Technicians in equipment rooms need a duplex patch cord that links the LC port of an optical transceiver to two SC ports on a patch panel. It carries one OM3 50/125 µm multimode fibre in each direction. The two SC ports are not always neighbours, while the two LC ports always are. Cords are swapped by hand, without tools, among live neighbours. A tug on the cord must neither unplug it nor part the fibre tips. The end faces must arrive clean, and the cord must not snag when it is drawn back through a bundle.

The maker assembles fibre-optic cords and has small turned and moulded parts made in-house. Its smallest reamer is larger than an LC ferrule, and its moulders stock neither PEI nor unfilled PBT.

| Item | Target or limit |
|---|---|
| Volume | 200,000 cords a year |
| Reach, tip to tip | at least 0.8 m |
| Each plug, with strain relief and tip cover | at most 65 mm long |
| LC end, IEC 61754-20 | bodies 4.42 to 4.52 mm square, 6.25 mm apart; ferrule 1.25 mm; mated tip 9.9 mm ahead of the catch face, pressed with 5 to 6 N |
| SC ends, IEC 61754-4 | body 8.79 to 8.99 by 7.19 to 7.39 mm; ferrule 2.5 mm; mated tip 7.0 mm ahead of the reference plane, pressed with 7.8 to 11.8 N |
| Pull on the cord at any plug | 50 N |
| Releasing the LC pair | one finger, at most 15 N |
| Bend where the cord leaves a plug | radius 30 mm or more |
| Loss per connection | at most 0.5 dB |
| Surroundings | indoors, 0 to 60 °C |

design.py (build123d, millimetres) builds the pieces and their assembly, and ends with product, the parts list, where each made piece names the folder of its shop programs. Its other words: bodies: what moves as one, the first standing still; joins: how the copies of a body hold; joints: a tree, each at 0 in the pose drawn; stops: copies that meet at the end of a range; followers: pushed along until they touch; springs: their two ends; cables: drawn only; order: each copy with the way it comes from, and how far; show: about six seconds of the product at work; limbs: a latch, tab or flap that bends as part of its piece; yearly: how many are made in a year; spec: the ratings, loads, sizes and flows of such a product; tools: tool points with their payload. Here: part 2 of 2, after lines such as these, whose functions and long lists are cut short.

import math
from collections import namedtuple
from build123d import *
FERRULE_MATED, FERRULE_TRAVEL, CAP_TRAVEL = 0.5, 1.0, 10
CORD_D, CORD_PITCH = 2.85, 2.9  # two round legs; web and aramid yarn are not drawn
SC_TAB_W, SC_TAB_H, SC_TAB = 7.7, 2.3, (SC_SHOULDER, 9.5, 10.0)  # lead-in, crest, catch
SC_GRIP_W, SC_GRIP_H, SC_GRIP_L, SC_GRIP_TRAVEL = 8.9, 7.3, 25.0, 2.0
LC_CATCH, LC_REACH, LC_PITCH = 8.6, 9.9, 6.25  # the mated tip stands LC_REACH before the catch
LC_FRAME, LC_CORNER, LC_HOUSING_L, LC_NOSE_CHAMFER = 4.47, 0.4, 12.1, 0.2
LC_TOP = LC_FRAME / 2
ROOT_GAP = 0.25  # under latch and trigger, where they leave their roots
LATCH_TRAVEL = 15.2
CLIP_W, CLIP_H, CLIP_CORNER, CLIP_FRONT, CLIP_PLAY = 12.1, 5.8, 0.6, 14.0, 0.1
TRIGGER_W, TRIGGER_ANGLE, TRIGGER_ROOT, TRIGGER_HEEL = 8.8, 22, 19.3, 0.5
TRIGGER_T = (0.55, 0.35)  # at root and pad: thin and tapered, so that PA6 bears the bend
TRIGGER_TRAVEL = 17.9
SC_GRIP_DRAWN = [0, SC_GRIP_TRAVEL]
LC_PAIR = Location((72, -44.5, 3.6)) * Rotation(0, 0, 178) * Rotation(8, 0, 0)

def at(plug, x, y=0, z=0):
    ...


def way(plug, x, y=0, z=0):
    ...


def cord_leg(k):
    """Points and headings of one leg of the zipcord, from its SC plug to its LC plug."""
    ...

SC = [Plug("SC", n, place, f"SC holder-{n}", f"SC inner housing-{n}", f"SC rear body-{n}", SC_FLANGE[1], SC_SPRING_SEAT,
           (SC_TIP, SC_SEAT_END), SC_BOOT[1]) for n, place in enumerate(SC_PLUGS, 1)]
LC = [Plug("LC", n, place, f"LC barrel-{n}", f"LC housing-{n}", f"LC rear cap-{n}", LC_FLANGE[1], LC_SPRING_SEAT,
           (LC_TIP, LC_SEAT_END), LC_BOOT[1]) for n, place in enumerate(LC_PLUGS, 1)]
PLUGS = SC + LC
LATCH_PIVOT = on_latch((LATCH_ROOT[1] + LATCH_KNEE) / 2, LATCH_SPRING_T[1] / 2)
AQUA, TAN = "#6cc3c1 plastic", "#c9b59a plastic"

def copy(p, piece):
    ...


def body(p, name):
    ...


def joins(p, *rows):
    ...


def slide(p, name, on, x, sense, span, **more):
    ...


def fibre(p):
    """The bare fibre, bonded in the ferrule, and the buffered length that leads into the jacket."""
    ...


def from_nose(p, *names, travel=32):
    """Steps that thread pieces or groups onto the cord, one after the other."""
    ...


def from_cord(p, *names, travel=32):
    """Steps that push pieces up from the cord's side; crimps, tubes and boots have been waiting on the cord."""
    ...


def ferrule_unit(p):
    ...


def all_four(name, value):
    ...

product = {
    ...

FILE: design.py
    "bodies": {
        "cord": [copy(p, "cord end") for p in PLUGS],
        **{body(p, "ferrule"): [copy(p, "ferrule"), p.carrier, copy(p, "guide tube")] for p in PLUGS},
        **{body(p, "cap"): [copy(p, "dust cap")] for p in PLUGS},
        **{body(p, "grip"): [copy(p, "grip")] for p in SC},
    },
    "joins": [
        *[[copy(p, piece), p.carrier, "press"] for p in PLUGS for piece in ("ferrule", "guide tube")],
        *[join for p in SC for join in joins(
            p, ("inner housing", "rear body", "snap"), ("grip", "inner housing", "snap"), ("crimp sleeve", "rear body", "crimp"),
            ("crimp sleeve", "cord end", "crimp"), ("crimp ring", "cord end", "crimp"), ("boot", "crimp sleeve", "press"))],
        *[join for p in LC for join in joins(
            p, ("housing", "rear cap", "snap"), ("rear cap", "anchor tube", "overmould"), ("crimp sleeve", "anchor tube", "crimp"),
            ("crimp sleeve", "cord end", "crimp"), ("anchor tube", "cord end", "crimp"), ("shrink tube", "crimp sleeve", "press"),
            ("shrink tube", "cord end", "press"), ("boot", "shrink tube", "press"))],
        *[["LC clip-1", p.rear, "snap"] for p in LC],
    ],
    "joints": [
        *[slide(p, "ferrule", "cord", p.flange, 1, [0, FERRULE_TRAVEL]) for p in PLUGS],
        *[slide(p, "cap", body(p, "ferrule"), 0, -1, [0, CAP_TRAVEL], loose=True) for p in PLUGS],
        *[slide(p, "grip", "cord", SC_TAB[2], 1, [-drawn, SC_GRIP_TRAVEL - drawn], holds_by="hand") for p, drawn in zip(SC, SC_GRIP_DRAWN)],
    ],
    "limbs": [
        *[{"name": f"latch {p.n}", "of": p.housing, "range": [0, LATCH_TRAVEL],
           "box": [[LATCH_PIVOT[0] + 0.1, -LC_FRAME, LC_TOP + 0.1], [CLIP_FRONT, LC_FRAME, 2 * LC_FRAME]],
           "at": at(p.place, LATCH_PIVOT[0], 0, LATCH_PIVOT[1]), "axis": way(p.place, 0, 1)} for p in LC],
        {"name": "trigger", "of": "LC clip-1", "range": [0, TRIGGER_TRAVEL],
         "box": [[LC_CATCH, -CLIP_W / 2, CLIP_H / 2 + 0.1], [TRIGGER_ROOT - 0.1, CLIP_W / 2, 2 * CLIP_H]],
         "at": at(LC_PAIR, TRIGGER_ROOT, 0, CLIP_H / 2 + ROOT_GAP + TRIGGER_T[0] / 2), "axis": way(LC_PAIR, 0, -1)},
    ],
    "followers": [{"joint": f"latch {p.n}", "between": [f"latch {p.n}", "trigger"], "toward": -1} for p in LC],
    "stops": [
        *[{"joint": f"latch {p.n}", "at": LATCH_TRAVEL, "between": [f"latch {p.n}", p.rear]} for p in LC],
        *[{"joint": body(p, "ferrule"), "at": end, "between": [p.carrier, stop]}
          for p in PLUGS for end, stop in ((0, p.housing), (FERRULE_TRAVEL, p.rear))],
        *[{"joint": body(p, "grip"), "at": end - drawn, "between": [copy(p, "grip"), p.housing]}
          for p, drawn in zip(SC, SC_GRIP_DRAWN) for end in (0, SC_GRIP_TRAVEL)],
    ],
    "springs": [{"copy": copy(p, "spring"), "from": [body(p, "ferrule"), at(p.place, p.flange)], "to": ["cord", at(p.place, p.seat)]}
                for p in PLUGS],
    "cables": [
        *[{"d": CORD_D, "finish": AQUA, "through": [["cord", *point] for point in cord_leg(k)]} for k in (0, 1)],
        *[length for p in PLUGS for length in fibre(p)],
    ],
    "order": [
        {"put": [*[p.rear for p in SC], *[copy(p, "anchor tube") for p in LC]]},
        *[step for p in LC for step in from_nose(p, "rear cap", travel=8)],  # moulded round the tube, not pushed on
        *[step for p in SC for step in (
            *from_nose(p, "spring"), ferrule_unit(p), *from_nose(p, "@ferrule unit", "inner housing"),
            *from_cord(p, "crimp sleeve", "cord end", "crimp ring", "boot"))],
        *[step for p in LC for step in (
            *from_nose(p, "spring"), ferrule_unit(p), *from_nose(p, "@ferrule unit", "housing"),
            *from_cord(p, "cord end", "crimp sleeve", "shrink tube"))],
        *[step for p in SC for step in from_nose(p, "grip")],
        {"put": ["LC clip-1"], "from": way(LC_PAIR, 1), "travel": 32},
        *[step for p in LC for step in from_cord(p, "boot")],
        *[step for p in PLUGS for step in from_nose(p, "dust cap", travel=CAP_TRAVEL)],
    ],

    "show": [
        {"move": all_four("cap", CAP_TRAVEL), "seconds": 1},
        {"move": {"trigger": TRIGGER_TRAVEL, "SC grip 2": -SC_GRIP_TRAVEL}, "seconds": 1},
        {"move": {"trigger": 0, **all_four("ferrule", FERRULE_MATED)}, "seconds": 1},
        {"move": {"trigger": TRIGGER_TRAVEL, "SC grip 1": SC_GRIP_TRAVEL, "SC grip 2": 0}, "seconds": 1},
        {"move": {"trigger": 0, "SC grip 1": 0, **all_four("ferrule", 0)}, "seconds": 1},
        {"move": all_four("cap", 0), "seconds": 1},
    ],
    "spec": {
        "mates": [["LC housing-1", "LC duplex plug"], ["SC grip-1", "SC plug"]],
        "swap": {"pull": way(LC_PAIR, 1), "grip": "LC clip-1", "release": "trigger", "tools": False},  # the LC end; each SC plug is pulled by its grip
        "work": [{"drive": "trigger", "by": "finger", "out": "latch 1", "travel": LATCH_TRAVEL}],
        "loads": [{"on": copy(p, "cord end"), "newtons": 50, "way": way(p.place, 1), "at": at(p.place, p.jacket_end)} for p in (SC[0], LC[0])],
        "grams": 22,
    },
}
